Hand-over after the visit to the garden brand

They want a robotic lawn mower for small gardens, up to 250 m², sold under their own name through DIY stores. We would make it under contract, 30,000 a year. It is a cheap product: price decides nearly everything except safety.

The charging station and the boundary wire with its transmitter already exist and will not change. The station gives 21.4 V and 0.6 A through two sprung arms on the mower's right side. They touch two contacts 80 mm apart along the mower, 143 mm above the ground and 176 mm from its centreline.

What they ask:
- 70 minutes of mowing per charge from a 20 V lithium battery, at a mean draw of 31 W; recharged within 4 hours.
- Slopes up to 20 degrees, on wet grass too.
- Cutting height set without tools, in at least three steps, from 25 mm or lower to 45 mm or higher.
- At most 560 x 400 x 230 mm and 8.5 kg. The owner carries it in one hand.
- It lives outdoors from spring to autumn, in sun and rain, and gets hosed down: IP25.
- Safety to EN 50636-2-107. The blades must stand still within 2 seconds of a press on the stop button or of the mower being lifted. The button must work wherever the hand lands on it.
- The owner changes blades and battery with ordinary hand tools.

They will handle returns through the stores, so a unit that lets water in or stops cutting costs them more than it costs us.

On our side: the usual appliance maker's set-up, with assembly lines, a tool room, plastics and metalworking departments, and regular suppliers of electronics, motors, batteries, rubber goods, springs, fasteners, castings, sheet metal, printing and packaging.

## Design

**What the slope and the battery ask**

I size the drive for 25 degrees, since a 20-degree lawn has steeper humps. At the 8.5 kg limit the pull is 8.5 × 9.81 × sin 25° = 35 N. On wheels of 90 mm radius that is 35 × 0.09 / 2 = 1.6 N m each.

Mowing takes 31 W × 70 min = 36 Wh. Five lithium cells give 18 V nominal, so a 2.0 Ah pack would hold 36 Wh: just enough when new, and too little once it ages. I take 2.5 Ah, or 45 Wh, in cells of the same size. The controller ends mowing after 70 minutes: at 0.6 A the 2.0 Ah used come back in 2.0 / 0.6 = 3.3 hours plus the taper at the end. In heavy grass it ends sooner, once 2.1 Ah are used, because an empty pack would take 2.5 / 0.6 = 4.2 hours.

**Three points on the ground**

Four driven wheels would grip best. But each gearmotor weighs 0.66 kg, and two more would bring a 7.5 kg machine to 8.8 kg, over the limit. I take two driven rear wheels that steer by their difference in speed, and one caster under the nose. Three points always touch the ground, and a single caster can also report a lift.

The gearmotors lie end to end on the axle, which gives 359 mm over the shell. A worm drive would hold the mower on a slope unpowered, but at 100:1 it wastes about half the power, and the battery's reserve is for ageing. So each wheel gets a 15 W brushless motor and a three-stage planetary gearbox: 35 rpm, 2.5 N m rated, 5 N m peak, 0.33 m/s.

The wheel sits 30 mm outside a 6001 bearing. A knock of 125 N at the wheel loads that bearing with 125 × 41.5 / 11.5 = 450 N, far below its rating. Two flats on the 12 mm shaft drive the wheel. Two rows of 22 lugs, half a pitch apart, give it grip.

Uphill, the nose must stay down. I limit the torque there to 1.9 N m per wheel, or 42 N of push. With the centre of mass 100 mm high, it must then lie 42 × 100 / 67 = 63 mm ahead of the axle. The cutter, 126 mm ahead, helps; the battery, 63 mm behind, does not.

**Blades that give way**

A rigid bar passes the momentum of the whole rotor to a stone or a foot. Three small blades swinging on a disc fold back instead. They sweep 160 mm and stay 97 mm inside the skirt's outer face at the sides. At 3,200 rpm a 4.05 g blade pulls on its screw with 0.00405 × 335² × 0.0613 = 28 N, easy for an M4 shoulder screw in a brass insert.

A 50 W motor drives the disc directly, with 0.15 N m rated. Its aluminium hub is turned, because pilot, shoulder and bore must run true to each other.

**Moving only the cutter**

Raising the body on its wheels would mean moving two sealed drives and the caster. I lift only the cutter, about 0.8 kg. Its motor stands in a cup that slides in a sleeve of the tub, and three ramps in a drum carry the cup's lugs.

A dial right above the drum would save two gears, but its bridge would have to swing clear of the motor's lead. The dial therefore sits over the axle and drives the drum through an idler (39, 20 and 52 teeth, module 2). A turn of 120 degrees at the dial makes 90 at the drum and 30 mm of lift.

Between level landings the ramps climb at about 31 degrees. The dial then needs 8 N × 0.041 m × tan 42° × 0.75 = 0.22 N m, plus what the detent and the bellows add. The landings keep the cutter's load from turning the dial back. Drum and dial gear are acetal and the idler is nylon, so no two like plastics mesh.

**One dry box**

Sealing the outer shell would mean sealing round wheels, grip and contacts. Instead a tub and lid hold everything electrical except the charging contacts and their leads, and the shell need not be tight. A 3.5 mm sponge cord is squeezed to 2.3 mm between them by twelve screws. Each drive has an O-ring and a lip seal, and a bellows closes the gap round the moving cup. The dial's O-ring sits in a gland whose mouth stands above the floor of a draining dish. A membrane vent evens out the pressure.

**Stopping, however it is hit**

The stop cap is about 54 x 79 mm, so a hand will often land on a corner. Two acetal posts slide in guides 47 mm long. A press on the farthest corner, 45 mm off centre, binds only if friction exceeds 47 / (2 × 45) = 0.52, well above acetal on ASA. The spring gives 8 N at rest and 10 N pressed.

The cap stands 5 mm above the dial, its full travel, so a hand that lies on both still presses it home. Were it only 1 mm higher than the dial, the hand would stop short of the 2 mm that the switch needs.

A magnet holds a Hall switch on, so a lost magnet or broken wire also means stop. The caster's stem drops 8 mm when the nose rises and does the same. Either switch drops a relay without the processor and lays a 3.3 ohm brake across the motors.

**Shell, knocks and station**

A floating shell with bump switches would need its own springs and sensors. I screw the shell down, and the mower tells a bump by its motion sensor and wheel torque. That is cheaper, but soft contacts may go unnoticed. One may be a child's hand, so the shell must float, with switches for a push from any side and, on the relay, for a lift at the tail; springs and gaps are to be worked out, at extra cost. A ribbed bumper backs the skirt at the nose.

The contacts are nickel-plated brass strips moulded into carriers, in a guide on the right flank.

**Processes at 30,000 a year**

This volume pays for moulds. Shell, surround, lid, dial, stop cap and wheel covers stand in the sun and are ASA; tub and wheels are glass-filled polypropylene. Flanges, fork, cup and disc are glass-filled nylon for stiffness. Walls are mostly 2 to 4 mm, with draft. The tub needs three slides: two for the motor sockets and one for the charge socket. Blades are stamped from 420 stainless, hardened and ground; pins are cold headed.

**Leads, assembly and service**

The main board lies over the battery bay with its plugs along the edges. The long leads run in slotted ribs along the tub's walls, and the cutter's lead has half a turn of slack for the lift.

Drives, caster and bumper go on the tub first, then drum, idler and cutter, then the main board. The lid is built up separately and goes on with drum and dial at their lowest stops, so the gears mesh in time. Wheels, shell, disc and battery follow.

The owner changes blades with a 3 mm hex key, and the battery through a cover with four screws. The blade screws have a nylon locking patch, and new ones come with every set of blades: thread-locking compound, forgotten at one change, would let a blade fly off. The charging plug is reached from below before the shell comes off.

**Check against the brief**

- 250 m²: one charge sweeps 0.33 × 0.16 × 4,200 = 222 m² before overlap, so the lawn takes several charges. To be tested.
- 70 minutes: to be tested. 45 Wh at 31 W would last 87 minutes with a new pack, and still 70 once ageing has taken a fifth of it; heavy grass shortens it.
- Recharge in 4 hours: 3.3 hours plus taper, or 2.1 / 0.6 = 3.5 plus taper after heavy grass; to be tested.
- Slope: torque met. At 8.5 kg, 20 degrees takes 1.3 N m per wheel and 25 degrees 1.6, against the 1.9 allowed uphill. Wet grip and centre of mass to be tested.
- Cutting height: met, at 20, 30, 40 and 50 mm.
- Size: met, 499 x 359 x 208 mm. Mass: met, 7.5 kg.
- One-hand carrying: a 170 x 26 mm slot in the tail takes the fingers. Whether shell and screws, and the mounts once the shell floats, bear the weight there for years is to be tested.
- Station contacts: met, 80 mm apart at the given height and reach. Once the shell that carries them floats, to be tested against the station's sprung arms.
- IP25, and seasons of sun and rain: to be tested. The place to watch is the longest span between lid screws, 134 mm across the tail.
- Stop in 2 seconds and EN 50636-2-107: missed until the shell floats. A lift by the tail grip leaves the caster loaded at first, and only the motion sensor sees it; a soft contact may go unnoticed. The time to a standstill after the stop button or the caster's switch is to be tested.
- Stop button off centre: met up to a friction of 0.52; with grit in the guides, to be tested. Met too if the hand also rests on the dial, 5 mm lower: the switch needs 2.
- Blades and battery with hand tools: met.
- Price: not costed.

**To do next**

Float the shell. The model that follows doesn't have this, and it holds up the release. To be worked out are the springs, gaps and switches, and mounts that bear the mower's weight at the grip.

design.py (build123d, millimetres) builds the pieces and their assembly, and ends with product, the parts list, where each made piece names the folder of its shop programs. Its other words: bodies: what moves as one, the first standing still; joins: how the copies of a body hold; joints: a tree, each at 0 in the pose drawn; holds_by: the pair that keeps a setting, or hand, or load; lifted: off the floor for this move; stops: copies that meet at the end of a range; couples: gears, screws, belts and cables; followers: pushed along until they touch; rolls: how it runs on the floor; springs: their two ends; cables: drawn only; order: each copy with the way it comes from, and how far; show: about six seconds of the product at work; along: threaded on before the wire is fixed; limbs: a latch, tab or flap that bends as part of its piece; yearly: how many are made in a year; spec: the ratings, loads, sizes and flows of such a product; turn: leaves its place by turning; drives: what moves each axis; tools: tool points with their payload; unit: two parts of one bought reducer or screw. Part 1 of 3:

FILE: design.py
"""Robotic lawn mower for 250 m2: two driven wheels, a caster and a disc with three swinging blades."""

import math
from bisect import bisect
from functools import cache
from itertools import accumulate

from build123d import *


WALL, SHELL_WALL, LID_WALL = 3, 3.5, 3.5
DRAFT = 1
FINE_DRAFT, LEAST_DRAFT = 0.6, 0.52

# Shell: its style lines round the left half, from the middle of the tail to the middle of the nose.
# Each row: skirt edge, skirt root, crease, shoulder, ridge (x, y, z), and the edge of the opening (x, y).
SHELL_LINES = [
    ((-142, 0, 114), (-139, 0, 121), (-138, 0, 145), (-137, 0, 175), (-132, 0, 175), (-112, 0)),
    ((-140, 68, 114), (-137, 68, 121), (-136, 67, 145), (-135, 60, 175), (-129, 56, 175), (-110, 40)),
    ((-135, 124, 115), (-133, 123, 122), (-132, 121, 146), (-130, 104, 175), (-124, 94, 176), (-104, 64)),
    ((-122, 157, 116), (-121, 156, 123), (-119, 153, 144), (-118, 128, 177), (-113, 112, 178), (-95, 75)),
    ((-98, 169, 112), (-98, 168, 120), (-93, 167, 142), (-98, 141, 184), (-96, 122, 185), (-83, 80)),
    ((-72, 171, 100), (-72, 169, 108), (-70, 165, 174), (-74, 145, 191), (-72, 126, 190), (-66, 82)),
    ((-45, 173, 85), (-45, 170, 95), (-44, 164, 188), (-45, 146, 194), (-42, 128, 194), (-42, 82)),
    ((5, 177, 62), (5, 172, 72), (5, 164, 193), (5, 146, 196), (5, 128, 195), (5, 82)),
    ((55, 179, 53), (52, 172, 64), (55, 165, 184), (52, 146, 195), (50, 128, 194), (50, 82)),
    ((86, 178, 73), (84, 171, 83), (84, 167, 159), (82, 146, 193), (80, 128, 192), (80, 82)),
    ((107, 177, 86), (105, 170, 92), (102, 168, 136), (103, 146, 191), (102, 127, 191), (102, 82)),
    ((125, 177, 86), (124, 170, 92), (122, 168, 128), (124, 146, 189), (122, 127, 189), (122, 82)),
    ((155, 177, 84), (155, 170, 91), (155, 168, 127), (155, 145, 186), (153, 126, 186), (153, 81)),
    ((195, 177, 81), (195, 170, 89), (195, 167, 126), (195, 141, 180), (193, 124, 180), (190, 78)),
    ((238, 173, 77), (237, 166, 87), (236, 162, 123), (235, 135, 171), (232, 118, 170), (224, 73)),
    ((277, 159, 73), (275, 152, 84), (273, 147, 119), (270, 127, 160), (265, 108, 159), (250, 68)),
    ((311, 132, 70), (307, 127, 80), (303, 122, 114), (301, 112, 146), (293, 93, 147), (271, 58)),
    ((339, 92, 67), (334, 89, 77), (328, 86, 109), (323, 82, 137), (311, 70, 139), (286, 44)),
    ((352, 48, 66), (346, 47, 76), (340, 45, 106), (333, 43, 133), (319, 37, 137), (294, 23)),
    ((356, 0, 66), (350, 0, 76), (343, 0, 105), (336, 0, 132), (321, 0, 137), (296, 0)),
]
# The right flank is sunk behind a ledge for the station's arms. By row: crease, back of the ledge, kink.
DOCK_LINES = {
    10: ((102, 168, 135), (106, 157, 143), (107, 152, 156)),
    11: ((118, 169, 115), (123, 157, 119), (124, 155, 136)),
    12: ((155, 169, 112), (155, 156, 116), (155, 154, 134)),
    13: ((195, 168, 111), (195, 155, 114), (195, 153, 132)),
    14: ((236, 164, 108), (235, 153, 112), (235, 150, 130)),
    15: ((274, 150, 103), (272, 145, 108), (271, 141, 128)),
    16: ((305, 124, 99), (304, 123, 104), (302, 119, 124)),
}
SHELL_BLENDS = (1.5, 1.5, 3, 3, 6, 8, 1.5, 1)
SHELL_HEM, PATCHES = 20, 10
# The floor of the channel that the surround stands in: (x, z).
CHANNEL = [(-140, 173), (-110, 175), (-77, 179), (-36, 182), (5, 183), (46, 182), (87, 180), (128, 177), (170, 173),
           (215, 165), (255, 155), (288, 143), (305, 138), (325, 135)]
# Lower edge of the shell from tail to nose, with the wheel arch: (x, z, radius).
TAIL_EDGE = [(-170, 72), (-118, 72, 6), (-84, 83)]
ARCH = [(-93, 128, 70), (-52, 186, 72), (50, 186, 72), (93, 134, 70), (96, 84, 20), (97, 10)]
SKIRT_EDGE = [(65, 30, 3), (102, 30, 6), (121, 45, 6), (253, 45, 4), (262, 32, 4), (390, 32)]
FLAP_END, FLAP_INSIDE, FLAP_BEVEL = 65, 172.6, (12, 2.2)
COMB_NOTCHES, COMB_PITCH, COMB_WIDTH, COMB_TOP = 7, 26, 16, 36
# Seams of the right flank, behind and ahead of the charging guide (x, z).
FLANK_SEAMS, SEAM_WIDTH, SEAM_DEPTH = (((68, 156), (90, 191)), ((326, 26), (310, 132))), 0.6, 0.2
GRIP_WIDTH, GRIP_Z, GRIP_HEIGHT = 170, 145, 26
FINGER_WIDTH, FINGER_END = 92, -98

# Charging guide on the right flank; depths are measured from the middle plane.
GUIDE_X, GUIDE_Z, GUIDE_LENGTH, GUIDE_HEIGHT, GUIDE_FACE = 172, 144, 126, 26, 159
CONTACT_X = (133, 213)
PEDESTAL_FACE, CARRIER_SEAT, CARRIER_SCREW = 164, 155.5, 11
CONTACT_SEATS = ((146.5, 146.5), (143, 140))
GUIDE_FINS = ((151, 249, 264), (140, 259, 275))
STRIP_WIDTH, STRIP_THICK, STRIP_SHIFT, STRIP_OUT, STRIP_IN, STRIP_LIP = 21, 0.8, 5, 12, 32, 3.2
TAB_WIDTH = 6.3  # flat push-on tab 6.3 x 0.8 to DIN 46244

# Surround. Each row: foot (x, y), edge, crest, window edge, foot of the window (x, y, z).
SURROUND_LINES = [
    ((-128, 0), (-127, 0, 190), (-119, 0, 192), (-99, 0, 195), (-94, 0, 181)),
    ((-126, 48), (-124, 46, 190), (-117, 42, 192), (-99, 28, 195), (-94, 22, 181)),
    ((-120, 86), (-119, 78, 189), (-113, 73, 192), (-97, 45, 194), (-91, 34, 181)),
    ((-111, 102), (-110, 93, 188), (-106, 84, 193), (-91, 54, 195), (-85, 42, 181)),
    ((-94, 114), (-94, 106, 187), (-90, 88, 196), (-76, 64, 197), (-70, 52, 182)),
    ((-72, 120), (-72, 118, 188), (-66, 88, 199), (-50, 75, 200), (-47, 63, 183)),
    ((-30, 122), (-30, 120, 191), (-30, 88, 202), (-25, 77, 202), (-25, 64, 184)),
    ((10, 122), (10, 120, 192), (10, 88, 203), (10, 77, 203), (10, 64, 184)),
    ((44, 122), (44, 120, 192), (44, 88, 203), (44, 77, 203), (44, 64, 184)),
    ((57, 120), (56, 118, 193), (56, 88, 203), (56, 77, 203), (56, 64, 184)),
    ((77, 106), (76, 102, 197), (76, 87, 202), (76, 76, 202), (76, 64, 184)),
    ((89, 104), (88, 100, 197), (88, 86, 201), (88, 76, 201), (88, 64, 184)),
    ((140, 105), (141, 101, 194), (141, 84, 198), (141, 74, 198), (141, 63, 182)),
    ((152, 107), (153, 103, 192), (153, 83, 197), (153, 73, 197), (153, 62, 181)),
    ((172, 118), (172, 115, 184), (172, 81, 194), (172, 72, 194), (172, 61, 179)),
    ((185, 119), (184, 116, 182), (185, 80, 192), (185, 71, 192), (184, 60, 177)),
    ((214, 116), (212, 113, 179), (214, 78, 187), (212, 68, 186), (208, 57, 171)),
    ((254, 106), (253, 103, 169), (249, 74, 178), (238, 61, 180), (228, 50, 165)),
    ((287, 90), (286, 87, 157), (277, 68, 167), (251, 52, 177), (238, 42, 162)),
    ((306, 68), (304, 66, 149), (293, 54, 159), (257, 38, 176), (243, 30, 161)),
    ((314, 35), (311, 34, 150), (297, 28, 159), (260, 19, 175), (245, 15, 161)),
    ((316, 0), (313, 0, 150), (298, 0, 159), (261, 0, 175), (246, 0, 161)),
]
SURROUND_BLENDS = (2, 3, 2)
SURROUND_WALL, SURROUND_GAP = 3, 2
SURROUND_SCREWS = [(-55, 91), (110, 92), (225, 84)]
PAD_HEIGHT = 3

# Thread-forming screws: diameter, pilot hole, clearance hole, boss.
BIG, MEDIUM, SMALL = (4.2, 3.3, 4.7, 9.4), (3.5, 2.8, 4, 8), (2.9, 2.3, 3.3, 6.6)

# Tub and lid: the left half of the outline at the rim (x, y, radius).
TUB_PLAN = [(-122, 52, 16), (-74, 100, 24), (205, 100, 40), (298, 30, 18)]
RIM_Z, RIM_WIDTH, RIM_DEPTH = 130, 6.5, 5.5
TUB_WALL, TUB_BOTTOM, FLOOR_Z, STEP_X, GUARD_END = 4, 42, 89, 38, 190
FLOOR_TOP = FLOOR_Z + TUB_WALL
SEAL_CORD, GROOVE_WIDTH, GROOVE_DEPTH = 3.5, 4, 2.3  # a cord of soft closed-cell EPDM sponge
LID_SCREWS = [(-123, 67), (-50, 111), (45, 111), (120, 111), (188, 111), (272, 63)]
LID_PEG, LID_PEG_D, LID_HOLE = LID_SCREWS[2], 7, 5.6
SHELL_SCREWS = [(-100, 96), (247, 89)]
ROOF_LINE = [(-140, 134), (-104, 164, 20), (-60, 168, 60), (160, 168, 80), (250, 148, 60), (282, 146.5, 8), (305, 122)]
DECK_PLAN = [(-91, 27, 16), (-48, 61, 30), (150, 59, 200), (207, 52, 50), (239, 34, 22)]
DECK_Z = 189
DECK_LINE = [(-110, DECK_Z), (196, DECK_Z, 20), (260, 160)]
BREATHER = (-50, 78)
INLET_AT, INLET_D, INLET_FACE, PLUG_END, CHARGE_LEAD, CHARGE_PITCH = (138, 108), 14, 103, 122, 2.4, 3.2
RECEPTACLE, RECEPTACLE_GRIP = (9.6, 4.6, 18), 8
# Ribs of the floor that hold the leads: their x and top, and for each lead its y, z and the room that it takes.
COMB_X, COMB_Z, LEADS = (100, 152), 128, {"lift": (60, 112, 4.6), "cutter": (68, 118, 4.2), "coil": (78, 125, 2.2), "display": (86, 120, 7.6)}

# Bumper: the left half of its outline, close behind the skirt (x, y, radius).
BUMPER_PLAN = [(170, 170), (261, 167.3, 110), (330, 107.5, 130), (350, 40, 120)]
BUMPER_REAR, BUMPER_LOW, BUMPER_LEDGE, BUMPER_STEP, BUMPER_WALL, CASTER_HOUSE = 198, 45, 60, 10, 4, 63
BUMPER_SCREWS = [(206, 80), (256, 44)]

# Controls.
DIAL_X, DIAL_D, DIAL_SEAT, DIAL_TOP, DIAL_ANGLE, DIAL_TRAVEL = -5, 60, 183, 203, -60, 120
DIAL_BAR, DIAL_CROWN = [(-25, 7.8, 7), (26, 7.6, 6.5)], 1.6
SCALE_R = 45
# The left half of the stop cap at its skirt, its shoulder and its top (x, y, radius).
STOP_PLAN = [(58, 23, 6), (88, 39.5, 18), (112, 39, 9)]
STOP_SHOULDER_PLAN = [(59, 22, 5), (88, 37.5, 16), (111, 37, 8)]
STOP_TOP_PLAN = [(62, 19, 4), (87, 32.5, 12), (106, 32, 5)]
STOP_TOP, STOP_SHOULDER, STOP_SKIRT, STOP_WALL, STOP_TRAVEL = 208, 204, 184, 2.4, 5  # the top stands the full travel above the dial
STOP_CEILING = STOP_TOP - STOP_WALL
WELL_FLOOR = STOP_SKIRT - STOP_TRAVEL - 3  # room for grit under the pressed cap
STOP_POST, STOP_POST_D, STOP_PLAY, STOP_BOSS_END, STOP_SPRING_AT = (81, 19), 10.4, 0.3, 197.6, (88, 0)
YOKE_Z, YOKE_TOP, STOP_SEAL, STOP_SEAL_SEAT = 149.5, 152.5, (15, 11, 2), 1.4
STOP_MAGNET_X, STOP_MAGNET, STOP_MAGNET_TOP = 64, (4, 2), 154.5
DRAINS = [(88, 35), (DIAL_X, 22)]  # x, and the y at which each begins
PANEL_X, PANEL_LENGTH, PANEL_WIDTH, FILM = 158, 69, 82, 0.5
WINDOW_X, WINDOW_LENGTH, WINDOW_WIDTH, WINDOW_THICK = 169, 27, 56, 1.5
KEYS_X, KEYS_LENGTH, KEY_PITCH, KEY_COUNT = 140, 14, 15.5, 4
KEY_BEAD_SQUEEZE = 0.6

# Wheels and their drives; lengths along the axle are measured from the middle plane.
WHEEL_R, TREAD_R, WHEEL_IN, WHEEL_OUT = 90, 82.5, 133, 169
WHEEL_MID = (WHEEL_IN + WHEEL_OUT) / 2
LUGS, LUG_ROOT, LUG_TIP, LUG_PHASE = 22, 6, 3, -4
WEB_OUT, WEB_THICK, RIM_THICK, HUB_IN, WHEEL_RIBS = 161, 4, 3.2, 137, 12
COVER_R, COVER_FACE, COVER_BACK, POCKETS, POCKET_R, DOME_R, DOME_TOP = 71, 170.3, 167.8, 8, 66.3, 45.5, 178.5
HOOKS, HOOK_WIDTH, HOOK_BARB, HOOK_PLAY = 4, 10, 0.8, 0.2
SHAFT_D, SHAFT_TRACK, SHAFT_FLATS, SHAFT_END = 12, 11.95, 9, 174
SOCKET_END, SOCKET_BORE, SOCKET_SCREW = 120, 51.2, 25
FLANGE_THICK, GEARBOX_FACE, GEARBOX_SCREW_R, BEARING_AT, SEAL_AT = 4, 115, 21.5, 117, 126.5
DRIVE_D, GEARBOX_START, MOTOR_START, GEAR_RATIO, MOTOR_EAR_R = 36, 70, 18, 100, 21.2

# Cutter and its lift, at the lowest cut.
MODULE, DIAL_TEETH, IDLER_TEETH, DRUM_TEETH, GEAR_Z, GEAR_FACE = 2, 39, 20, 52, 134, 8
GEAR_TOP = GEAR_Z + GEAR_FACE
IDLER_X = DIAL_X + MODULE * (DIAL_TEETH + IDLER_TEETH) / 2
CUTTER_X = IDLER_X + MODULE * (IDLER_TEETH + DRUM_TEETH) / 2
DRUM_TRAVEL = DIAL_TRAVEL * DIAL_TEETH / DRUM_TEETH
CUT_HEIGHT, LIFT, HEIGHTS = 20, 30, 4
DETENT_R, DETENT_BALL, DETENT_HOLE, DETENT_BOSS, END_PIN = 27, 6, 4, 10.4, 7
DIAL_JOURNAL, DIAL_SHOULDER, DIAL_KEY_Z, JOURNAL_TOP, DIAL_STEM, DIAL_FLAT = 20, 162, 169, 178.6, 12, 1.5
JOURNAL_END = JOURNAL_TOP - 0.6  # the dial gear ends short of its bore's floor, with room for the stub of its sprue
DIAL_CORD, GLAND_D, GLAND_TOP, GLAND_DEPTH, TOOTH_LEAD = 3, 16.9, 185.5, 3.6, 1.5
CUP_R, CUP_BOTTOM, CUP_TOP, SLEEVE_TOP = 35.4, 43, 122, 154
RAMP_Z, RAMP_IN, RAMP_OUT, LUG_WIDTH, RAMPS, LANDING = 99, 39, 42.4, 4.4, 3, 7
CUTTER_MOTOR_D, CUTTER_MOTOR_LENGTH, CUTTER_SCREW_R, SHIELD_SCREW_R, RING_SCREW_R = 45, 58, 16, 28.3, 56
BELLOWS_LIP, BELLOWS_SQUEEZED = 1.5, 1.25
HUB_D, HUB_Z, HUB_LENGTH, HUB_PILOT, HUB_SCREW_R, HUB_SET_Z, SPINDLE_D = 30, 28, 10, 13, 11, 5, 8
HUB_PILOT_LENGTH, HUB_CHAMFER, SPINDLE_COLLAR, SPINDLE_TAP = 2.5, 0.5, 12, 12
HUB_END = HUB_Z - HUB_PILOT_LENGTH
SPINDLE_END = HUB_END + 0.5
INSERT_D, INSERT_LENGTH, INSERT_FLANGE = 5.7, 7.5, (7.1, 0.8)
DISC_R, DISC_Z, SHIELD_R = 65, 21.4, 85
BLADES, BLADE_LENGTH, BLADE_WIDTH, BLADE_THICK = 3, 36.5, 18, 1
BLADE_HOLE, BLADE_HOLE_X, BLADE_BEVEL, BLADE_LAND, PIVOT_R = 5.8, 9.25, 20, 0.1, 52

# Caster.
SWIVEL_X, TRAIL, CASTER_R, CASTER_WIDTH, STEM_D, CASTER_DROP = 275, 22, 35, 28, 8, 8
FORK_TOP, FORK_INSIDE, STEM_HEAD_Z, TOWER_TOP, STEM_TOP = 84, 17, 71, 112, 124.5
BUSH_D, BUSH_LENGTH, BUSH_FLANGE, TOWER_D = 12, 12, 2, 18.6

# Battery and boards.
PACK_X, PACK, PACK_Z, BAY_CEILING = -63, (74, 112, 48), 42, 94
# The left half of the bay about the middle of the pack, with room for a finger at its end.
BAY_PLAN = [(-38.5, 57.5, 7.5), (-17, 57.5, 5), (-13, 72, 8), (13, 72, 8), (17, 57.5, 5), (38.5, 57.5, 7.5)]
BAY_SCREWS = [(PACK_X + side * 45.5, 42) for side in (-1, 1)]
# A groove off the middle of the pack's front takes a rib of the bay, and the terminal block's screws stand unevenly: neither goes in turned round.
PACK_KEY_Y, PACK_GROOVE, TERMINAL_SCREWS, GASKET_SQUEEZED = 20, (6, 7), (35, -44), 2
BOARD_THICK, MAIN_X, MAIN_Z, MAIN_SIZE, MAIN_HOLES = 1.6, -60, 110, (92, 140), (30, 38)
MAIN_PROP = (-55, 68)  # a peg under each row of plugs
DISPLAY_Z, DISPLAY_PLAN, DISPLAY_HOLES = 175.4, [(-38, 30), (-28, 46), (34, 46)], [(-33, 20), (-4.5, 15.5), (27, 41)]  # a pair of screws on each side of the key mat
HALL_SIZE, HALL_SHIFT, HALL_HOLE, LIFT_BOARD_Z, STOP_BOARD_Z = (22, 42), -4, 16.5, 133, 159.5
COIL_AT, COIL_D, COIL_LENGTH = (232, 52), 12, 22
PLUGS = {"right motor": (-20, -56), "right coil": (-20, -36), "stop": (-20, -22), "lift": (-20, 22), "left coil": (-20, 36), "left motor": (-20, 56),
         "cutter": (-57, 63), "display": (-82, 63), "charge": (-46, -63), "battery": (-78, -60)}
DISPLAY_PLUG, HALL_PLUG, PLUG_HEIGHT = (186, 24), -10, 9


# ---------------------------------------------------------------- sketches and plain features

def both(places):
    """Each place on the left, and its twin on the right."""
    return [(x, side * y) for x, y in places for side in (1, -1)]


def whole(half):
    """A symmetric outline from its left half."""
    return [(x, -y, *r) for x, y, *r in half] + half[::-1]


def polar(r, angle, x=0):
    return x + r * math.cos(math.radians(angle)), r * math.sin(math.radians(angle))


def circle_of(count, r, start=0, x=0):
    return [polar(r, start + 360 * k / count, x) for k in range(count)]


def outline(corners, grow=0.0):
    """A sketch through corners (x, y, radius), grown by an even margin."""
    if sum(a[0] * b[1] - b[0] * a[1] for a, b in zip(corners, corners[1:] + corners[:1])) < 0:
        corners = corners[::-1]
    points, rounds = [Vector(c[0], c[1]) for c in corners], []
    for k, corner in enumerate(corners):
        into, out = (points[k] - points[k - 1]).normalized(), (points[(k + 1) % len(points)] - points[k]).normalized()
        turn = math.atan2(into.cross(out).Z, into.dot(out))
        point = points[k] + Vector(into.Y + out.Y, -into.X - out.X) * (grow / (1 + into.dot(out)))
        radius = max(corner[2] + math.copysign(1, turn) * grow, 0.3) if len(corner) > 2 else 0
        back = radius * math.tan(abs(turn) / 2)
        rounds.append((point - into * back, point + (out - into).normalized() * (radius / math.cos(turn / 2) - radius), point + out * back))
    edges = []
    for k, (start, middle, end) in enumerate(rounds):
        if (start - rounds[k - 1][2]).length > 1e-6:
            edges.append(Edge.make_line(rounds[k - 1][2], start))
        if (end - start).length > 1e-6:
            edges.append(Edge.make_three_point_arc(start, middle, end))
    return Face(Wire(edges))


def oblong(length, width, radius=0, x=0, y=0, grow=0.0):
    corner = (radius,) if radius else ()
    return outline([(x + i * length / 2, y + j * width / 2, *corner) for i, j in ((-1, -1), (1, -1), (1, 1), (-1, 1))], grow)


def section(points):
    """The half section (r, z, radius) of a round piece."""
    return Plane.XZ * outline(points)


def turned(points):
    return Solid.revolve(section(points), 360, Axis.Z)


def drafted(sketch, start, end, angle=DRAFT):
    """The sketch drawn from one height to another, narrowing by the draft."""
    way = (0, 0, abs(end - start))
    solid = Solid.extrude_taper(sketch, way, angle) if angle else Solid.extrude(sketch, way)
    return (solid if end > start else solid.mirror(Plane.XY)).moved(Pos(0, 0, start))


def post(d, root, tip, at=(0, 0), angle=FINE_DRAFT):
    """A boss or core pin that is d across at its tip."""
    plane, length = Plane((*at, root), z_dir=(0, 0, tip - root)), abs(tip - root)
    if not angle:
        return Solid.make_cylinder(d / 2, length, plane)
    return Solid.make_cone(d / 2 + length * math.tan(math.radians(angle)), d / 2, length, plane)


def bore(d, start, end, at=(0, 0)):
    return post(d, start, end, at, 0)


def pilot(screw, mouth, end, at=(0, 0)):
    """The cored hole of a thread-forming screw, with its draft."""
    return post(screw[1] - abs(end - mouth) * math.tan(math.radians(LEAST_DRAFT)), mouth, end, at, LEAST_DRAFT)


def rib(a, b, thick, root, tip):
    """A rib between two places, thick at its root."""
    way = Vector(*b) - Vector(*a)
    place = Location(((a[0] + b[0]) / 2, (a[1] + b[1]) / 2, 0), (0, 0, math.degrees(math.atan2(way.Y, way.X))))
    return place * drafted(oblong(way.length, thick), root, tip, FINE_DRAFT)


def across(profile, half_width, grow=0.0):
    """A side view (x, z, radius) drawn across the product."""
    return Solid.extrude(Plane.XZ.offset(half_width) * outline(profile, grow), (0, 2 * half_width, 0))


def around(count, solid, start=0):
    return [Rot(0, 0, start + 360 * k / count) * solid for k in range(count)]


def gear(teeth, backlash=0.25, addendum=MODULE):
    """An involute spur gear, 20 degrees, with a tooth on +x."""
    pitch, pressure = MODULE * teeth / 2, math.radians(20)
    base, root, tip = pitch * math.cos(pressure), pitch - 1.25 * MODULE, pitch + addendum
    involute = lambda r: math.tan(angle := math.acos(min(base / r, 1))) - angle
    half = lambda r: math.degrees((math.pi * MODULE / 2 - backlash) / (2 * pitch) + involute(pitch) - involute(r))
    low, edges = max(base, root), []
    for k in range(teeth):
        at, step = 360 * k / teeth, 360 / teeth
        flanks = [[polar(r, at + side * half(r)) for r in (low, (low + tip) / 2, tip)] for side in (-1, 1)]
        edges += [Edge.make_three_point_arc(*flank) for flank in flanks]
        edges.append(Edge.make_line(flanks[0][2], flanks[1][2]))
        edges.append(Edge.make_line(polar(root, at + half(root)), polar(root, at + step - half(root))))
        if low > root:
            edges += [Edge.make_line(polar(root, at + side * half(root)), polar(low, at + side * half(low))) for side in (-1, 1)]
    face = Face(Wire(edges))
    return face if face.normal_at().Z > 0 else -face


# ---------------------------------------------------------------- lofts through style lines

def eased(stations, values, s):
    """The value at s on a smooth curve through the given ones that never overshoots them."""
    def slope(i):
        if i in (0, len(values) - 1):
            return 0
        before, after = stations[i] - stations[i - 1], stations[i + 1] - stations[i]
        p, q = (values[i] - values[i - 1]) / before, (values[i + 1] - values[i]) / after
        mean = (p * after + q * before) / (before + after)
        return math.copysign(min(abs(mean), 3 * abs(p), 3 * abs(q)), p) if p * q > 0 else 0
    k = min(max(bisect(stations, s) - 1, 0), len(stations) - 2)
    h = stations[k + 1] - stations[k]
    t = (s - stations[k]) / h
    return (1 + 2 * t) * (1 - t) ** 2 * values[k] + t * (1 - t) ** 2 * h * slope(k) + t * t * (3 - 2 * t) * values[k + 1] + t * t * (t - 1) * h * slope(k + 1)


def channel_z(x):
    return eased(*zip(*CHANNEL), x)


def faired(left, right, steps=2):
    """Rows of points for both halves give closed style lines: their common stations, and the points of each line."""
    rows = [[Vector(p) for p in row] for row in left] + [[Vector(p[0], -p[1], p[2]) for p in row] for row in right[-2:0:-1]]
    gaps = [sum((p - q).length for p, q in zip(map(Vector, a), map(Vector, b))) / len(a) for a, b in zip(left, left[1:])]
    run, looped = [-gaps[0], 0, *accumulate(gaps + gaps[::-1] + gaps[:1])], rows[-1:] + rows + rows[:2]
    stations = [a + (b - a) * k / steps for a, b in zip(run[1:-2], run[2:-1]) for k in range(steps)]
    columns = [list(zip(*(tuple(row[i]) for row in looped))) for i in range(len(rows[0]))]
    return stations + [run[-2]], [[Vector(*(eased(run, values, s) for values in column)) for s in stations] for column in columns]


def shifted(line, by, z=None):
    """A style line moved outward in plan, and set to a height (a number, or a rule of the point)."""
    moved = []
    for k, point in enumerate(line):
        along = line[(k + 1) % len(line)] - line[k - 1]
        point = point + Vector(-along.Y, along.X).normalized() * (by(point) if callable(by) else by)
        moved.append(Vector(point.X, point.Y, point.Z if z is None else z(point) if callable(z) else z))
    return moved


def sunk(lines, depth):
    """The style lines of the face that lies depth behind the skin."""
    behind = [[] for _ in lines]
    for i, line in enumerate(lines):
        for k, point in enumerate(line):
            along = line[(k + 1) % len(line)] - line[k - 1]
            spans = [lines[j + 1][k] - lines[j][k] for j in (i - 1, i) if 0 <= j < len(lines) - 1]
            a, b = (along.cross(span).normalized() for span in (spans[0], spans[-1]))
            behind[i].append(point + (a + b) * (depth / (1 + a.dot(b))))
    return behind


def blended(lines, blends):
    """Strips from line to line, with a blend of the given width on each side of every inner line."""
    strips, last = [], lines[0]
    for before, line, after, width in zip(lines, lines[1:], lines[2:], blends):
        back = [min(width, 0.42 * (p - q).length, 0.42 * (r - q).length) for p, q, r in zip(before, line, after)]
        start, end = ([q + (p - q).normalized() * b for p, q, b in zip(other, line, back)] for other in (before, after))
        strips += [[last, start], [start, [(p + q * 2 + r) / 4 for p, q, r in zip(start, line, end)], end]]
        last = end
    return strips + [[last, lines[-1]]]


def lofted(stations, strips, capped=False):
    """The solid that the strips enclose; capped, if its first and last line are flat and are to be closed."""
    count = len(stations) - 1
    ends = [round(k * count / PATCHES) for k in range(PATCHES + 1)]

    def loop(line):
        points, run = [line[-1], *line, *line[:2]], [stations[-2] - stations[-1], *stations, stations[-1] + stations[1]]

        def way(k):
            before, after = run[k + 1] - run[k], run[k + 2] - run[k + 1]
            return ((points[k + 1] - points[k]) * (after / before) + (points[k + 2] - points[k + 1]) * (before / after)) / (before + after)
        spans = [(a, b, stations[b] - stations[a]) for a, b in zip(ends, ends[1:])]
        return Wire([Edge.make_spline(points[a + 1:b + 2], [way(a) * span, way(b) * span], parameters=[(s - stations[a]) / span for s in stations[a:b + 1]], scale=False)
                     for a, b, span in spans])
    faces = [face for strip in strips for face in Shell.make_loft([loop(line) for line in strip], ruled=len(strip) == 2).faces()]
    if capped:
        faces += [Face(loop(line)) for line in (strips[0][0], strips[-1][-1])]
    return Solid(Shell(faces)).fix()


def skin(stations, lines, blends, wall):
    """A wall of even thickness behind the style lines."""
    inside = sunk(lines, wall)
    inner = blended(inside, [max(b - wall / 2, 0.8) for b in blends])
    return lofted(stations, blended(lines, blends) + inner + [[lines[0], inside[0]], [lines[-1], inside[-1]]])


@cache
def shell_lines():
    def row(k, dock):
        edge, root, crease, shoulder, ridge, opening = SHELL_LINES[k]
        flank = [tuple(Vector(crease) + (Vector(shoulder) - Vector(crease)) * f) for f in (0, 0.3, 0.55)]
        return [edge, root, *dock.get(k, flank), shoulder, ridge, (*opening, ridge[2])]
    stations, lines = faired(*([row(k, dock) for k in range(len(SHELL_LINES))] for dock in ({}, DOCK_LINES)))
    hem = shifted(lines[0], lambda p: (p.Z - SHELL_HEM) * math.tan(math.radians(DRAFT)), SHELL_HEM)
    floor = lambda p: channel_z(p.X)
    return stations, [hem, *lines[:-1], shifted(lines[-2], -3, floor), shifted(lines[-1], 0, floor)]


@cache
def surround_lines():
    rows = [[(*foot, channel_z(foot[0])), *rest] for foot, *rest in SURROUND_LINES]
    stations, lines = faired(rows, rows)
    return stations, [shifted(lines[0], 0, lambda p: channel_z(p.X) + SURROUND_GAP), *lines[1:]]


# ---------------------------------------------------------------- shell, surround and charging contacts

RIGHT = Plane.XZ  # x forward, y up, z out of the right flank
LEFT = Plane((0, 0, 0), x_dir=(-1, 0, 0), z_dir=(0, 1, 0))
TAIL = Plane((0, 0, 0), x_dir=(0, -1, 0), z_dir=(-1, 0, 0))


def shell_underside(grow=0.0):
    """What lies under the lower edge of the shell: side view, wheel houses and the comb in the nose."""
    edge = across([(-170, 0), *TAIL_EDGE, (-70, 125), (FLAP_END - 9, 125), (FLAP_END - 2, 100), *SKIRT_EDGE, (390, 0)], 230, grow)
    inner = WHEEL_IN - 1
    house = across([(-98, 10), *ARCH], (FLAP_INSIDE - inner) / 2 + grow, grow + 0.3)
    houses = [Pos(0, side * (FLAP_INSIDE + inner) / 2) * house for side in (-1, 1)]
    notch = [(-COMB_WIDTH / 2 - 4, COMB_TOP - 8), (-COMB_WIDTH / 2 + 2, COMB_TOP, 3), (COMB_WIDTH / 2 - 2, COMB_TOP, 3), (COMB_WIDTH / 2 + 4, COMB_TOP - 8)]
    comb = [Pos(0, (k - COMB_NOTCHES // 2) * COMB_PITCH) * TAIL.location * drafted(outline(notch, grow), -380, -300, 0) for k in range(COMB_NOTCHES)]
    return [edge, *houses, *comb]


def shell_room(depth):
    """All that lies more than depth behind the skin of the shell, and above its opening."""
    stations, lines = shell_lines()
    middle = sunk(lines, depth)
    below, above = shifted(middle[0], 0, 5), shifted(middle[-1], -3)
    strips = [[below, middle[0]], *blended(middle, [max(b - depth / 2, 0.8) for b in SHELL_BLENDS]), [middle[-1], above], [above, shifted(above, -2, 260)]]
    return lofted(stations, strips, capped=True)


def charging_guide():
    """Oval rim, two pedestals and the fins that lead the station's arms."""
    root = 128
    with BuildPart() as guide:
        rim = lambda grow: oblong(GUIDE_LENGTH, GUIDE_HEIGHT, GUIDE_HEIGHT / 2 - 0.5, GUIDE_X, GUIDE_Z, grow)
        add(drafted(rim(0.6), root, GUIDE_FACE))
        add(drafted(rim(-2.6), GUIDE_FACE + 1, root - 1, FINE_DRAFT), mode=Mode.SUBTRACT)
        add(rib((GUIDE_X - GUIDE_LENGTH / 2 + 1.5, GUIDE_Z), (GUIDE_X + GUIDE_LENGTH / 2 - 1.5, GUIDE_Z), 2.8, root, GUIDE_FACE - 1))
        for x in CONTACT_X:
            add(drafted(oblong(34.4, 14, 6, x, GUIDE_Z), root, PEDESTAL_FACE, FINE_DRAFT))
            add(drafted(oblong(29.6, 8.6, 4, x, GUIDE_Z), PEDESTAL_FACE, CARRIER_SEAT, FINE_DRAFT), mode=Mode.SUBTRACT)
            add(drafted(oblong(14, 8, 1, x, GUIDE_Z), CARRIER_SEAT, root - 1, FINE_DRAFT), mode=Mode.SUBTRACT)
        for z, knee, end in GUIDE_FINS:
            start = GUIDE_X + GUIDE_LENGTH / 2 - 2 - abs(z - GUIDE_Z) / 3
            fin = outline([(start, -GUIDE_FACE + 1), (knee, -GUIDE_FACE + 3, 8), (end + 2, -root), (start, -root)])
            add(rib((start - 1, z), (end + 3, z), 3, root, GUIDE_FACE) & RIGHT.location.inverse() * drafted(fin, z - 3, z + 3, 0))
    return RIGHT.location * guide.part.solid()


def contact_screws():
    return [(x + side * CARRIER_SCREW, seat) for x, seats in zip(CONTACT_X, CONTACT_SEATS) for side, seat in zip((-1, 1), seats)]


def contact_holes():
    screws = [bore(SMALL[2], seat - 2, PEDESTAL_FACE, (x, GUIDE_Z)) for x, seat in contact_screws()]
    slots = [drafted(oblong(10, 5, 1, x, GUIDE_Z), PEDESTAL_FACE, 136, FINE_DRAFT) for x in CONTACT_X]
    return [RIGHT.location * hole for hole in screws + slots]


def grip_slot():
    return TAIL.location * drafted(oblong(GRIP_WIDTH, GRIP_HEIGHT, 10, 0, GRIP_Z), 150, 128.5, 2)


def flap_bevels():
    """The skirt's flap thins toward its edge beside each wheel."""
    (width, depth), face = FLAP_BEVEL, SHELL_LINES[8][0][1]
    wedge = [(FLAP_END - width / 2, face - 1.5 * depth), (FLAP_END + 2 * width, face + depth), (FLAP_END - width / 2, face + depth)]
    lean = (-2, -80 * math.tan(math.radians(DRAFT)), 80)
    left = Solid.extrude(Pos(0, 0.6, SHELL_HEM) * outline(wedge), lean)
    return [left, left.mirror(Plane.XZ)]


def flank_seams():
    room, half = shell_room(SEAM_DEPTH), SEAM_WIDTH / 2
    blades = [outline([(x - half, z), (x + half, z), (u + half, w), (u - half, w)]) for (x, z), (u, w) in FLANK_SEAMS]
    return [(RIGHT.location * drafted(blade, inner, 185, 0) - room).solids().sort_by(Axis.Y)[0] for blade, inner in zip(blades, (135, 70))]


def mount_wells(grow=0.0):
    return [post(5.2 + 2 * grow, 200, RIM_Z + 14 - grow, at) for at in both(SHELL_SCREWS)]


def pad_recesses(grow=0.0):
    return [post(7.6 + 2 * grow, channel_z(x) - 8, channel_z(x) + grow, (x, y), 2) for x, y in both(SURROUND_SCREWS)]


@cache
def make_shell():
    room = shell_room(SHELL_WALL / 2)
    with BuildPart() as shell:
        add(skin(*shell_lines(), SHELL_BLENDS, SHELL_WALL))
        for cut in shell_underside():
            add(cut, mode=Mode.SUBTRACT)
        add(charging_guide() - room)
        # Screw seats behind the contacts, bosses that stand on the tub, and pads for the surround
        add([drafted(oblong(8, 20, 1, x, -seat - 9.6), GUIDE_Z + 36, GUIDE_Z - 4, FINE_DRAFT) & room for x, seat in contact_screws()])
        add([post(BIG[3], channel_z(x) + 2, RIM_Z, (x, y)) for x, y in both(SHELL_SCREWS)])
        add([post(12.6, channel_z(x) - 2, channel_z(x) + PAD_HEIGHT, (x, y), 2) for x, y in both(SURROUND_SCREWS)])
        add([*mount_wells(), *pad_recesses(), grip_slot(), *flap_bevels(), *flank_seams()], mode=Mode.SUBTRACT)
        add([*(pilot(BIG, RIM_Z - 1, RIM_Z + 15, at) for at in both(SHELL_SCREWS)),
             *(bore(MEDIUM[2], 150, 200, at) for at in both(SURROUND_SCREWS)), *contact_holes()], mode=Mode.SUBTRACT)
    return shell.part


def surround_room(depth):
    """All that lies under the surround, up to depth behind its skin."""
    stations, lines = surround_lines()
    middle = sunk(lines, depth)
    strips = [[shifted(middle[0], 1, 100), middle[0]], *blended(middle, [max(b - depth / 2, 0.8) for b in SURROUND_BLENDS]), [middle[-1], shifted(middle[-1], -2, 120)]]
    return lofted(stations, strips, capped=True)


@cache
def make_surround():
    room = surround_room(SURROUND_WALL / 2)
    with BuildPart() as surround:
        add(skin(*surround_lines(), SURROUND_BLENDS, SURROUND_WALL))
        # Bosses for the screws from below
        pads = [(channel_z(x) + PAD_HEIGHT, (x, y)) for x, y in both(SURROUND_SCREWS)]
        add([post(MEDIUM[3] - 1, z + 24, z, at) & room for z, at in pads])
        add([pilot(MEDIUM, z, z + 11, at) for z, at in pads], mode=Mode.SUBTRACT)
    return surround.part


@cache
def make_charging_strip():
    """Lies flat, with its push-on tab toward +y and its lip bent down at the outer edge."""
    inside, lip = STRIP_THICK, STRIP_LIP
    with BuildPart() as strip:
        with BuildSketch(Plane.YZ):
            add(outline([(STRIP_IN, 0), (-STRIP_OUT + STRIP_THICK, 0, inside), (-STRIP_OUT + STRIP_THICK, -lip), (-STRIP_OUT, -lip),
                         (-STRIP_OUT, STRIP_THICK, inside + STRIP_THICK), (STRIP_IN, STRIP_THICK)]))
        extrude(amount=STRIP_WIDTH, both=True)
        extrude(outline(strip_outline(STRIP_OUT + 1)), amount=10, both=True, mode=Mode.INTERSECT)
    return strip.part


def strip_outline(reach):
    rear, front, tab = STRIP_SHIFT - STRIP_WIDTH / 2, STRIP_SHIFT + STRIP_WIDTH / 2, TAB_WIDTH / 2
    return [(rear, -reach), (front, -reach), (front, -3, 0.6), (tab, -3, 0.6), (tab, STRIP_IN - 1), (tab - 1, STRIP_IN), (1 - tab, STRIP_IN),
            (-tab, STRIP_IN - 1), (-tab, -4, 0.6), (rear, -8, 0.6)]


@cache
def make_contact_carrier():
    """Its flange lies on z = 0; the strip is moulded in."""
    plug = CARRIER_SEAT - PEDESTAL_FACE
    with BuildPart() as carrier:
        add(drafted(oblong(30.5, 11, 4.5), 0, 2.2, 3))
        add(drafted(oblong(32.5, 4.4, 1.2, 0, -1.4), 0, STRIP_OUT - STRIP_THICK, FINE_DRAFT))
        add(drafted(oblong(20, 4.2, 1), 0, plug, FINE_DRAFT))
        add([post(7, 0, plug, (side * CARRIER_SCREW, 0)) for side in (-1, 1)])
        add([pilot(SMALL, plug, 1, (side * CARRIER_SCREW, 0)) for side in (-1, 1)], mode=Mode.SUBTRACT)
        add(RIGHT.location.inverse() * make_charging_strip(), mode=Mode.SUBTRACT)
        add(drafted(oblong(STRIP_WIDTH, 2, 0, STRIP_SHIFT, 1), STRIP_OUT - 2, STRIP_OUT, 0), mode=Mode.SUBTRACT)
    return carrier.part


# ---------------------------------------------------------------- lid and controls

def lid_body(depth, base):
    """The roof and the deck that rises from it, depth behind their skin."""
    roof = drafted(outline(whole(TUB_PLAN), (RIM_Z - base) * math.tan(math.radians(3)) - depth), base, 172, 3)
    roof &= across([(-140, 100), *ROOF_LINE, (305, 100)], 120, -depth)
    # Room for four fingers behind the grip slot
    roof -= drafted(oblong(80, FINGER_WIDTH, 14, FINGER_END - 40, 0, depth), 170, RIM_Z + WALL - depth, 2)
    deck = drafted(outline(whole(DECK_PLAN), 2.5 - depth), 140, 192, 3) & across([(-110, 120), *DECK_LINE, (260, 120)], 90, -depth)
    deck = deck.solid()
    crown = [face for face in deck.faces() if face.normal_at().Z > 0.5]
    edges = [edge for edge in deck.edges() if sum(edge in face.edges() for face in crown) == 1]
    return roof.solid().fuse(deck.fillet(5 - depth, edges)).solid()


def lid_hollows(grow=0.0):
    """The dish of the dial and the well of the stop cap."""
    r = DIAL_D / 2 + 0.6 + grow
    dish = turned([(0, DIAL_SEAT - grow), (r, DIAL_SEAT - grow), (r + 0.2, DIAL_SEAT + 3 - grow), (r + 7, DECK_Z - grow), (r + 9, DECK_Z + 1 - grow), (0, DECK_Z + 1 - grow)])
    return [Pos(DIAL_X, 0) * dish, drafted(outline(whole(STOP_PLAN), 1 + grow), DECK_Z + 1 - grow, WELL_FLOOR - grow)]


def panel_recesses():
    return [drafted(oblong(PANEL_LENGTH, PANEL_WIDTH, 11, PANEL_X, 0, 0.3), DECK_Z - FILM, DECK_Z + 1, 0),
            drafted(oblong(WINDOW_LENGTH, WINDOW_WIDTH, 5, WINDOW_X, 0, 0.3), DECK_Z - WINDOW_THICK, DECK_Z + 1, 0)]


def keys_outline(grow=0.0):
    return oblong(KEYS_LENGTH, KEY_COUNT * KEY_PITCH, 4, KEYS_X, 0, grow)


def ear(at, d, start, end):
    """A tab from the rim of tub or lid out to a screw."""
    x, y = at
    inward = Vector(0, -y) if abs(y) > 105 else Vector(-0.6, -math.copysign(0.8, y)) if x > 0 else Vector(1, -math.copysign(1, y))
    reach = 8 if at in both(LID_SCREWS) else 12.5
    tab = outline([(-d / 2, -d / 2, d / 2 - 0.6), (reach, -d / 2 - 2), (reach, d / 2 + 2), (-d / 2, d / 2, d / 2 - 0.6)])
    return Location((x, y, 0), (0, 0, math.degrees(math.atan2(inward.Y, inward.X)))) * drafted(tab, start, end)


def display_screws():
    return [(PANEL_X + x, y) for x, y in both(DISPLAY_HOLES)]


def drains(mouth=72):
    """Rain leaves the well of the stop cap and the dish of the dial through both sides of the deck, under the surround"""
    grow = (mouth - 72) * math.tan(math.radians(FINE_DRAFT))
    return [side.location * drafted(oblong(4, 8.8, 1.6, way * x, WELL_FLOOR + 3.8, grow), mouth, start, FINE_DRAFT) for x, start in DRAINS for side, way in ((RIGHT, 1), (LEFT, -1))]


def lid_peg_seats():
    """The lid is located by two pegs only, one in a round seat and one in an open slot, so that lid and tub may differ in size"""
    (x, y), d = LID_PEG, LID_PEG_D + 0.3
    return [post(d, RIM_Z, RIM_Z + 1.5, LID_PEG, 5), drafted(oblong(d + 0.26, 16, 3.6, x, -y - 3.2), RIM_Z, RIM_Z + 1.5, 5)]


def stop_posts(grow, bottom, top):
    """The drafted posts of the stop cap's yoke, or their guides."""
    d = STOP_POST_D + grow + 2 * (STOP_CEILING - top) * math.tan(math.radians(LEAST_DRAFT))
    return [post(d, bottom, top, at, LEAST_DRAFT) for at in both([STOP_POST])]


def spring_spigot(seat, way):
    """A short ring that centres one end of the stop spring."""
    r = STOP_SPRING[1] / 2 - STOP_SPRING[0] - 0.3
    return turned([(r - 1.6, seat - way), (r, seat - way), (r - 0.3, seat + 3 * way), (r - 1.4, seat + 3 * way)])


DETENT_AT = (DIAL_X - DETENT_R, 0)

@cache
def make_lid():
    under_deck = DECK_Z - LID_WALL + 1
    with BuildPart() as lid:
        add(lid_body(0, RIM_Z))
        add(drafted(outline(whole(TUB_PLAN), RIM_WIDTH), RIM_Z, RIM_Z + WALL))
        add([ear(at, 10, RIM_Z, RIM_Z + WALL + 1) for at in both(LID_SCREWS)])
        add(lid_body(LID_WALL, RIM_Z - 2), mode=Mode.SUBTRACT)
        dish, well = lid_hollows(WALL - 0.4)
        add([dish, well, *(rib((x, side * (start - 2.6)), (x, side * 58.5), 9.4, under_deck, WELL_FLOOR - 3.1) for x, start in DRAINS for side in (-1, 1))])
        add([*lid_hollows(), *panel_recesses(), *drains()], mode=Mode.SUBTRACT)
        # The ticks of the four heights, on an arc ahead of the dial
        step = DIAL_TRAVEL / (HEIGHTS - 1)
        with BuildSketch(Plane.XY.offset(DECK_Z)):
            with Locations((DIAL_X, 0)), PolarLocations(SCALE_R + 1, HEIGHTS, DIAL_ANGLE, step * HEIGHTS):
                Rectangle(6, 1.2)
            SlotArc(Edge.make_three_point_arc(*(polar(SCALE_R, DIAL_ANGLE + k * DIAL_TRAVEL / 2, DIAL_X) for k in range(3))), 0.8)
        extrude(amount=-0.4, mode=Mode.SUBTRACT)
        # Journal and raised gland of the dial, detent with its web, guides and spring spigot of the stop cap, board bosses, and pegs over the drum
        guide_top, stop_board = STOP_CEILING - STOP_TRAVEL, STOP_BOARD_Z + BOARD_THICK
        add([post(DIAL_JOURNAL + 6, DIAL_SEAT - 1, DIAL_SHOULDER + 0.3, (DIAL_X, 0)), post(GLAND_D + 5, DIAL_SEAT - 1, GLAND_TOP, (DIAL_X, 0), 3),
             post(DETENT_BOSS, DIAL_SEAT - 1, GEAR_TOP + 0.6, DETENT_AT), rib((DETENT_AT[0], -15), (DETENT_AT[0], 15), 2.8, DIAL_SEAT - 1, GEAR_TOP + 7),
             *(post(STOP_SEAL[0] + 2.8, WELL_FLOOR - 1, YOKE_TOP, at, LEAST_DRAFT) for at in both([STOP_POST])), *stop_posts(STOP_PLAY + 3.6, WELL_FLOOR - 1, guide_top),
             Pos(*STOP_SPRING_AT) * spring_spigot(WELL_FLOOR, 1),
             *(post(SMALL[3], under_deck, DISPLAY_Z + BOARD_THICK, at) for at in display_screws()),
             *(post(SMALL[3], WELL_FLOOR - 1, stop_board, at) for at in both([(STOP_MAGNET_X, HALL_HOLE)])),
             *(post(3.6, under_deck, GEAR_TOP + 0.5, at) for at in both([polar(48.3, 97, CUTTER_X)]))])
        add([post(DIAL_JOURNAL + 0.2, DIAL_SHOULDER, JOURNAL_TOP + 0.3, (DIAL_X, 0), LEAST_DRAFT), bore(DIAL_STEM + 0.9, JOURNAL_TOP, GLAND_TOP, (DIAL_X, 0)),
             Pos(DIAL_X, 0) * turned([(0, GLAND_TOP - GLAND_DEPTH), (GLAND_D / 2, GLAND_TOP - GLAND_DEPTH), (GLAND_D / 2, GLAND_TOP - 0.8), (GLAND_D / 2 + 0.3, GLAND_TOP), (0, GLAND_TOP)]),
             post(DETENT_BALL + 0.3, GEAR_TOP, DIAL_SEAT - 2.6, DETENT_AT, 0.5), *stop_posts(STOP_PLAY, YOKE_TOP, guide_top + 1),
             *(bore(STOP_SEAL[0] + 0.4, YOKE_TOP, YOKE_TOP + STOP_SEAL_SEAT, at) for at in both([STOP_POST])),
             *(bore(SMALL[1], DISPLAY_Z, DISPLAY_Z + 10.4, at) for at in display_screws()),
             *(bore(SMALL[1], stop_board, stop_board + 9.5, at) for at in both([(STOP_MAGNET_X, HALL_HOLE)])),
             *(bore(LID_HOLE, RIM_Z, RIM_Z + 6, at) for at in both(LID_SCREWS)), *lid_peg_seats(),
             bore(5, 160, 172, BREATHER), drafted(keys_outline(0.25), DECK_Z - 4, DECK_Z, 0),
             drafted(oblong(WINDOW_LENGTH, WINDOW_WIDTH, 5, WINDOW_X, 0, -2.5), DECK_Z - 4, DECK_Z, 0)], mode=Mode.SUBTRACT)
    return lid.part


def dial_stem(top, grow=0.0):
    """Round where the O-ring runs on it; the one flat at its end drives and clocks the gear."""
    r, lean = DIAL_STEM / 2 + grow, math.tan(math.radians(LEAST_DRAFT))
    stem = turned([(0, DIAL_KEY_Z), (r - 0.5, DIAL_KEY_Z), (r + lean, DIAL_KEY_Z + 1), (r + (top - DIAL_KEY_Z) * lean, top), (0, top)])
    return stem - drafted(oblong(6, 16, 0, DIAL_FLAT - r - 3), DIAL_KEY_Z, JOURNAL_TOP + 0.3, LEAST_DRAFT)


def dial_crown(depth):
    """All that lies under the arched top of the grip, less a depth."""
    radius = DIAL_BAR[1][0] ** 2 / (2 * DIAL_CROWN)
    return RIGHT.location * bore(2 * (radius - depth), -20, 20, (0, DIAL_TOP - radius))


@cache
def make_dial():
    """Points along +x. Stem and cap are one closed piece, so that its screw stays on the dry side of the O-ring."""
    r, plate, bar = DIAL_D / 2, DIAL_SEAT + 3.4, whole(DIAL_BAR)
    with BuildPart() as dial:
        revolve(section([(0, DIAL_SEAT + 0.3), (r, DIAL_SEAT + 0.3), (r - 0.1, plate, 1.2), (14.3, plate + 4.6, 72), (0, plate + 4.6)]), Axis.Z)
        add(drafted(outline(bar), plate, DIAL_TOP + 1, 3) & dial_crown(0))
        fillet(dial.edges(Select.NEW), 1.5)
        fillet(dial.faces().sort_by(Axis.Z)[-1].edges(), 1.4)
        # Sunk panel and pointer on the grip
        add(drafted(outline(bar, -2.8), DIAL_TOP - 5, DIAL_TOP, 0) - dial_crown(0.3), mode=Mode.SUBTRACT)
        add(drafted(outline([(16, -3), (21.5, 0), (16, 3)]), DIAL_TOP - 5, DIAL_TOP, 0) - dial_crown(0.6), mode=Mode.SUBTRACT)
        # Hollow underside, thrust collar that keeps the O-ring in, hollow of the grip and stem
        revolve(section([(0, DIAL_SEAT), (r - 1.9, DIAL_SEAT), (r - 2, DIAL_SEAT + 1.5), (14, plate + 2.4, 70), (0, plate + 2.4)]), Axis.Z, mode=Mode.SUBTRACT)
        collar = GLAND_D / 2 - 0.9
        revolve(section([(collar, GLAND_TOP), (collar + 2.4, GLAND_TOP), (collar + 2.5, plate + 3), (collar - 0.1, plate + 3)]), Axis.Z)
        add(drafted(outline(bar, -2.2), DIAL_SEAT, DIAL_TOP, 2) & dial_crown(2.5), mode=Mode.SUBTRACT)
        add(dial_stem(DIAL_TOP - 1.5))
        add(pilot(BIG, DIAL_KEY_Z, DIAL_TOP - 2.8), mode=Mode.SUBTRACT)
    return dial.part


def stop_body(depth, base):
    """Upright sides, and facets from the shoulder to the top; depth behind their skin."""
    levels = ((STOP_PLAN, base, depth), (STOP_SHOULDER_PLAN, STOP_SHOULDER - 0.6 * depth, depth), (STOP_TOP_PLAN, STOP_TOP - depth, 0.3 * depth))
    return Solid.make_loft([Pos(0, 0, z) * outline(whole(plan), -less).outer_wire() for plan, z, less in levels], ruled=True)


@cache
def make_stop_cap():
    with BuildPart() as cap:
        add(stop_body(0, STOP_SKIRT))
        fillet([edge for edge in cap.edges() if edge.bounding_box().min.Z > STOP_SHOULDER - 0.1 and edge.bounding_box().size.Z < 0.1], 1.5)
        add(stop_body(STOP_WALL, STOP_SKIRT - 1), mode=Mode.SUBTRACT)
        # A rib on each side of the spring, its spigot, and bosses that stand in the posts of the yoke
        add([rib((STOP_PLAN[0][0], y), (STOP_PLAN[-1][0], y), 1.4, STOP_CEILING + 1, STOP_CEILING - 8) & stop_body(STOP_WALL / 2, STOP_SKIRT) for _, y in both([(0, STOP_POST[1] / 2)])])
        add([*(post(SMALL[3], STOP_CEILING + 1, STOP_BOSS_END, at) for at in both([STOP_POST])), Pos(*STOP_SPRING_AT) * spring_spigot(STOP_CEILING, -1)])
        add([pilot(SMALL, STOP_BOSS_END, STOP_CEILING, at) for at in both([STOP_POST])], mode=Mode.SUBTRACT)
    return cap.part


STOP_SCREW_Z = STOP_BOSS_END - STOP_WALL


@cache
def make_stop_yoke():
    """Two long acetal posts guide the cap in the lid; the tongue holds the magnet under the Hall switch, and a press takes it away."""
    (x, y), half, (magnet, thick), at = STOP_POST, STOP_SEAL[0] / 2 + 1.2, STOP_MAGNET, (STOP_MAGNET_X, 0)
    plan = [(STOP_MAGNET_X - 4.2, 4.2, 4), (x - half, 6, 2), (x - half, y + half, half - 0.5), (x + half, y + half, half - 0.5), (x + half, y - 4, 8), (x + 2, 6, 8)]
    with BuildPart() as yoke:
        add(drafted(outline(whole(plan)), YOKE_Z, YOKE_TOP))
        add([*stop_posts(0, YOKE_TOP - 1, STOP_CEILING), post(magnet + 3.4, YOKE_TOP - 1, STOP_MAGNET_TOP, at)])
        for place in both([STOP_POST]):
            add([post(SMALL[3] + 0.2, STOP_CEILING + 1, STOP_BOSS_END, place), post(6.3, YOKE_Z, STOP_SCREW_Z, place, LEAST_DRAFT), bore(SMALL[2], YOKE_Z, STOP_CEILING, place)], mode=Mode.SUBTRACT)
        add(post(magnet + 0.5, STOP_MAGNET_TOP, STOP_MAGNET_TOP - thick, at), mode=Mode.SUBTRACT)
        # Three ribs grip the magnet
        floor, inside = STOP_MAGNET_TOP - thick - 0.3, magnet / 2 - 0.11
        grip = Solid.revolve(section([(inside, floor), (inside + 0.9, floor), (inside + 0.9, STOP_MAGNET_TOP), (inside + 0.3, STOP_MAGNET_TOP), (inside, STOP_MAGNET_TOP - 0.4)]), 30, Axis.Z)
        add([Pos(*at) * ridge for ridge in around(3, grip)])
    return yoke.part


@cache
def make_keypad_film():
    with BuildPart() as film:
        extrude(oblong(PANEL_LENGTH, PANEL_WIDTH, 11, PANEL_X), amount=FILM)
        extrude(oblong(WINDOW_LENGTH, WINDOW_WIDTH, 5, WINDOW_X, 0, 0.3), amount=FILM, mode=Mode.SUBTRACT)
        extrude(keys_outline(0.25), amount=FILM, mode=Mode.SUBTRACT)
    return film.part


@cache
def make_window():
    with BuildPart() as window:
        extrude(oblong(WINDOW_LENGTH, WINDOW_WIDTH, 5), amount=WINDOW_THICK)
    return window.part


def key_places():
    return [(KEYS_X, (k - (KEY_COUNT - 1) / 2) * KEY_PITCH) for k in range(KEY_COUNT)]


@cache
def make_key_mat():
    """Four keys on a frame, whose sealing bead the display board presses against the deck."""
    board, deck, switch = DISPLAY_Z + BOARD_THICK, DECK_Z - LID_WALL, 5.3
    with BuildPart() as mat:
        add(drafted(keys_outline(2.4), board, deck - 0.9, 0.5))
        add(drafted(keys_outline(2.1), deck - 0.9, deck + KEY_BEAD_SQUEEZE, 3) - drafted(keys_outline(1), deck + KEY_BEAD_SQUEEZE, deck - 0.9, 3))
        add(drafted(keys_outline(), deck - 0.9, DECK_Z + 0.3, 2))
        add(drafted(keys_outline(-1), board, DECK_Z - 1, 2), mode=Mode.SUBTRACT)
        add([post(3.6, DECK_Z, board + switch, at, 3) for at in key_places()])
        with BuildSketch(Plane.XY.offset(DECK_Z + 0.3)):
            with Locations((KEYS_X, 0)), GridLocations(0, KEY_PITCH, 1, KEY_COUNT - 1):
                Rectangle(KEYS_LENGTH + 2, 0.8)
        extrude(amount=-0.4, mode=Mode.SUBTRACT)
    return mat.part


# ---------------------------------------------------------------- wheels; z runs outward along the axle

def wheel_lug(end):
    """One lug, from the middle of the tread to one of its faces."""
    def tooth(z, less):
        root, tip = LUG_ROOT / 2 - less, LUG_TIP / 2 - less
        return Pos(0, 0, z) * outline([(TREAD_R - 1.5, -root - 0.5), (WHEEL_R - 2 * less, -tip, 0.8), (WHEEL_R - 2 * less, tip, 0.8), (TREAD_R - 1.5, root + 0.5)]).outer_wire()
    return Solid.make_loft([tooth(WHEEL_MID, 0), tooth(end, 0.2)], ruled=True)


def shaft_section(grow=0.0):
    """Two flats carry the torque."""
    r, half = SHAFT_TRACK / 2 + grow, SHAFT_FLATS / 2 + grow
    x = math.sqrt(r * r - half * half)
    return Face(Wire([Edge.make_line((-x, -half), (x, -half)), Edge.make_three_point_arc((x, -half), (r, 0), (x, half)),
                      Edge.make_line((x, half), (-x, half)), Edge.make_three_point_arc((-x, half), (-r, 0), (-x, -half))]))


def hook_windows():
    levels = WEB_OUT - WEB_THICK - 1, WEB_OUT + 1
    window = drafted(oblong(8, HOOK_WIDTH + 0.8, 0, COVER_R + 0.6), *levels, 0) & bore(2 * COVER_R + 0.5, *levels)
    return around(HOOKS, window.solid(), 180 / POCKETS)


@cache
def make_wheel():
    back, seat, rim = WEB_OUT - WEB_THICK, COVER_R + 0.3, TREAD_R - RIM_THICK
    with BuildPart() as wheel:
        revolve(section([(0, HUB_IN), (9.2, HUB_IN), (9.5, back, 1), (seat + 3.2, back), (seat + 3.4, WHEEL_OUT - WEB_THICK), (rim - 0.5, WHEEL_OUT - WEB_THICK),
                         (rim, WHEEL_IN), (TREAD_R - 0.25, WHEEL_IN), (TREAD_R, WHEEL_MID), (TREAD_R - 0.25, WHEEL_OUT),
                         (seat + 0.2, WHEEL_OUT), (seat, WEB_OUT), (0, WEB_OUT)]), Axis.Z)
        add(around(LUGS, wheel_lug(WHEEL_OUT)) + around(LUGS, wheel_lug(WHEEL_IN), 180 / LUGS))
        for spoke in (rib((8, 0), (rim + 1, 0), 2.4, back + 1, HUB_IN + 1), rib((seat + 2, 0), (rim + 1, 0), 2.7, WHEEL_OUT - WEB_THICK + 1, back)):
            add(around(WHEEL_RIBS, spoke, 7.5))
        add([drafted(shaft_section(0.1), HUB_IN, WEB_OUT, 0), *hook_windows()], mode=Mode.SUBTRACT)
    return wheel.part


def cover_hook():
    back, inner = WEB_OUT - WEB_THICK, COVER_R - 1.4
    barb = COVER_R + 0.25 + HOOK_BARB
    profile = turned([(inner - 0.2, COVER_BACK + 0.5), (inner, back - 3.5), (COVER_R - 0.3, back - 3.5), (barb, back - HOOK_PLAY - 0.5), (barb, back - HOOK_PLAY),
                      (COVER_R, back - HOOK_PLAY), (COVER_R - 0.1, COVER_BACK + 0.5)])
    return profile & drafted(oblong(10, HOOK_WIDTH + 0.2, 0, COVER_R), COVER_FACE, back - 5, FINE_DRAFT)
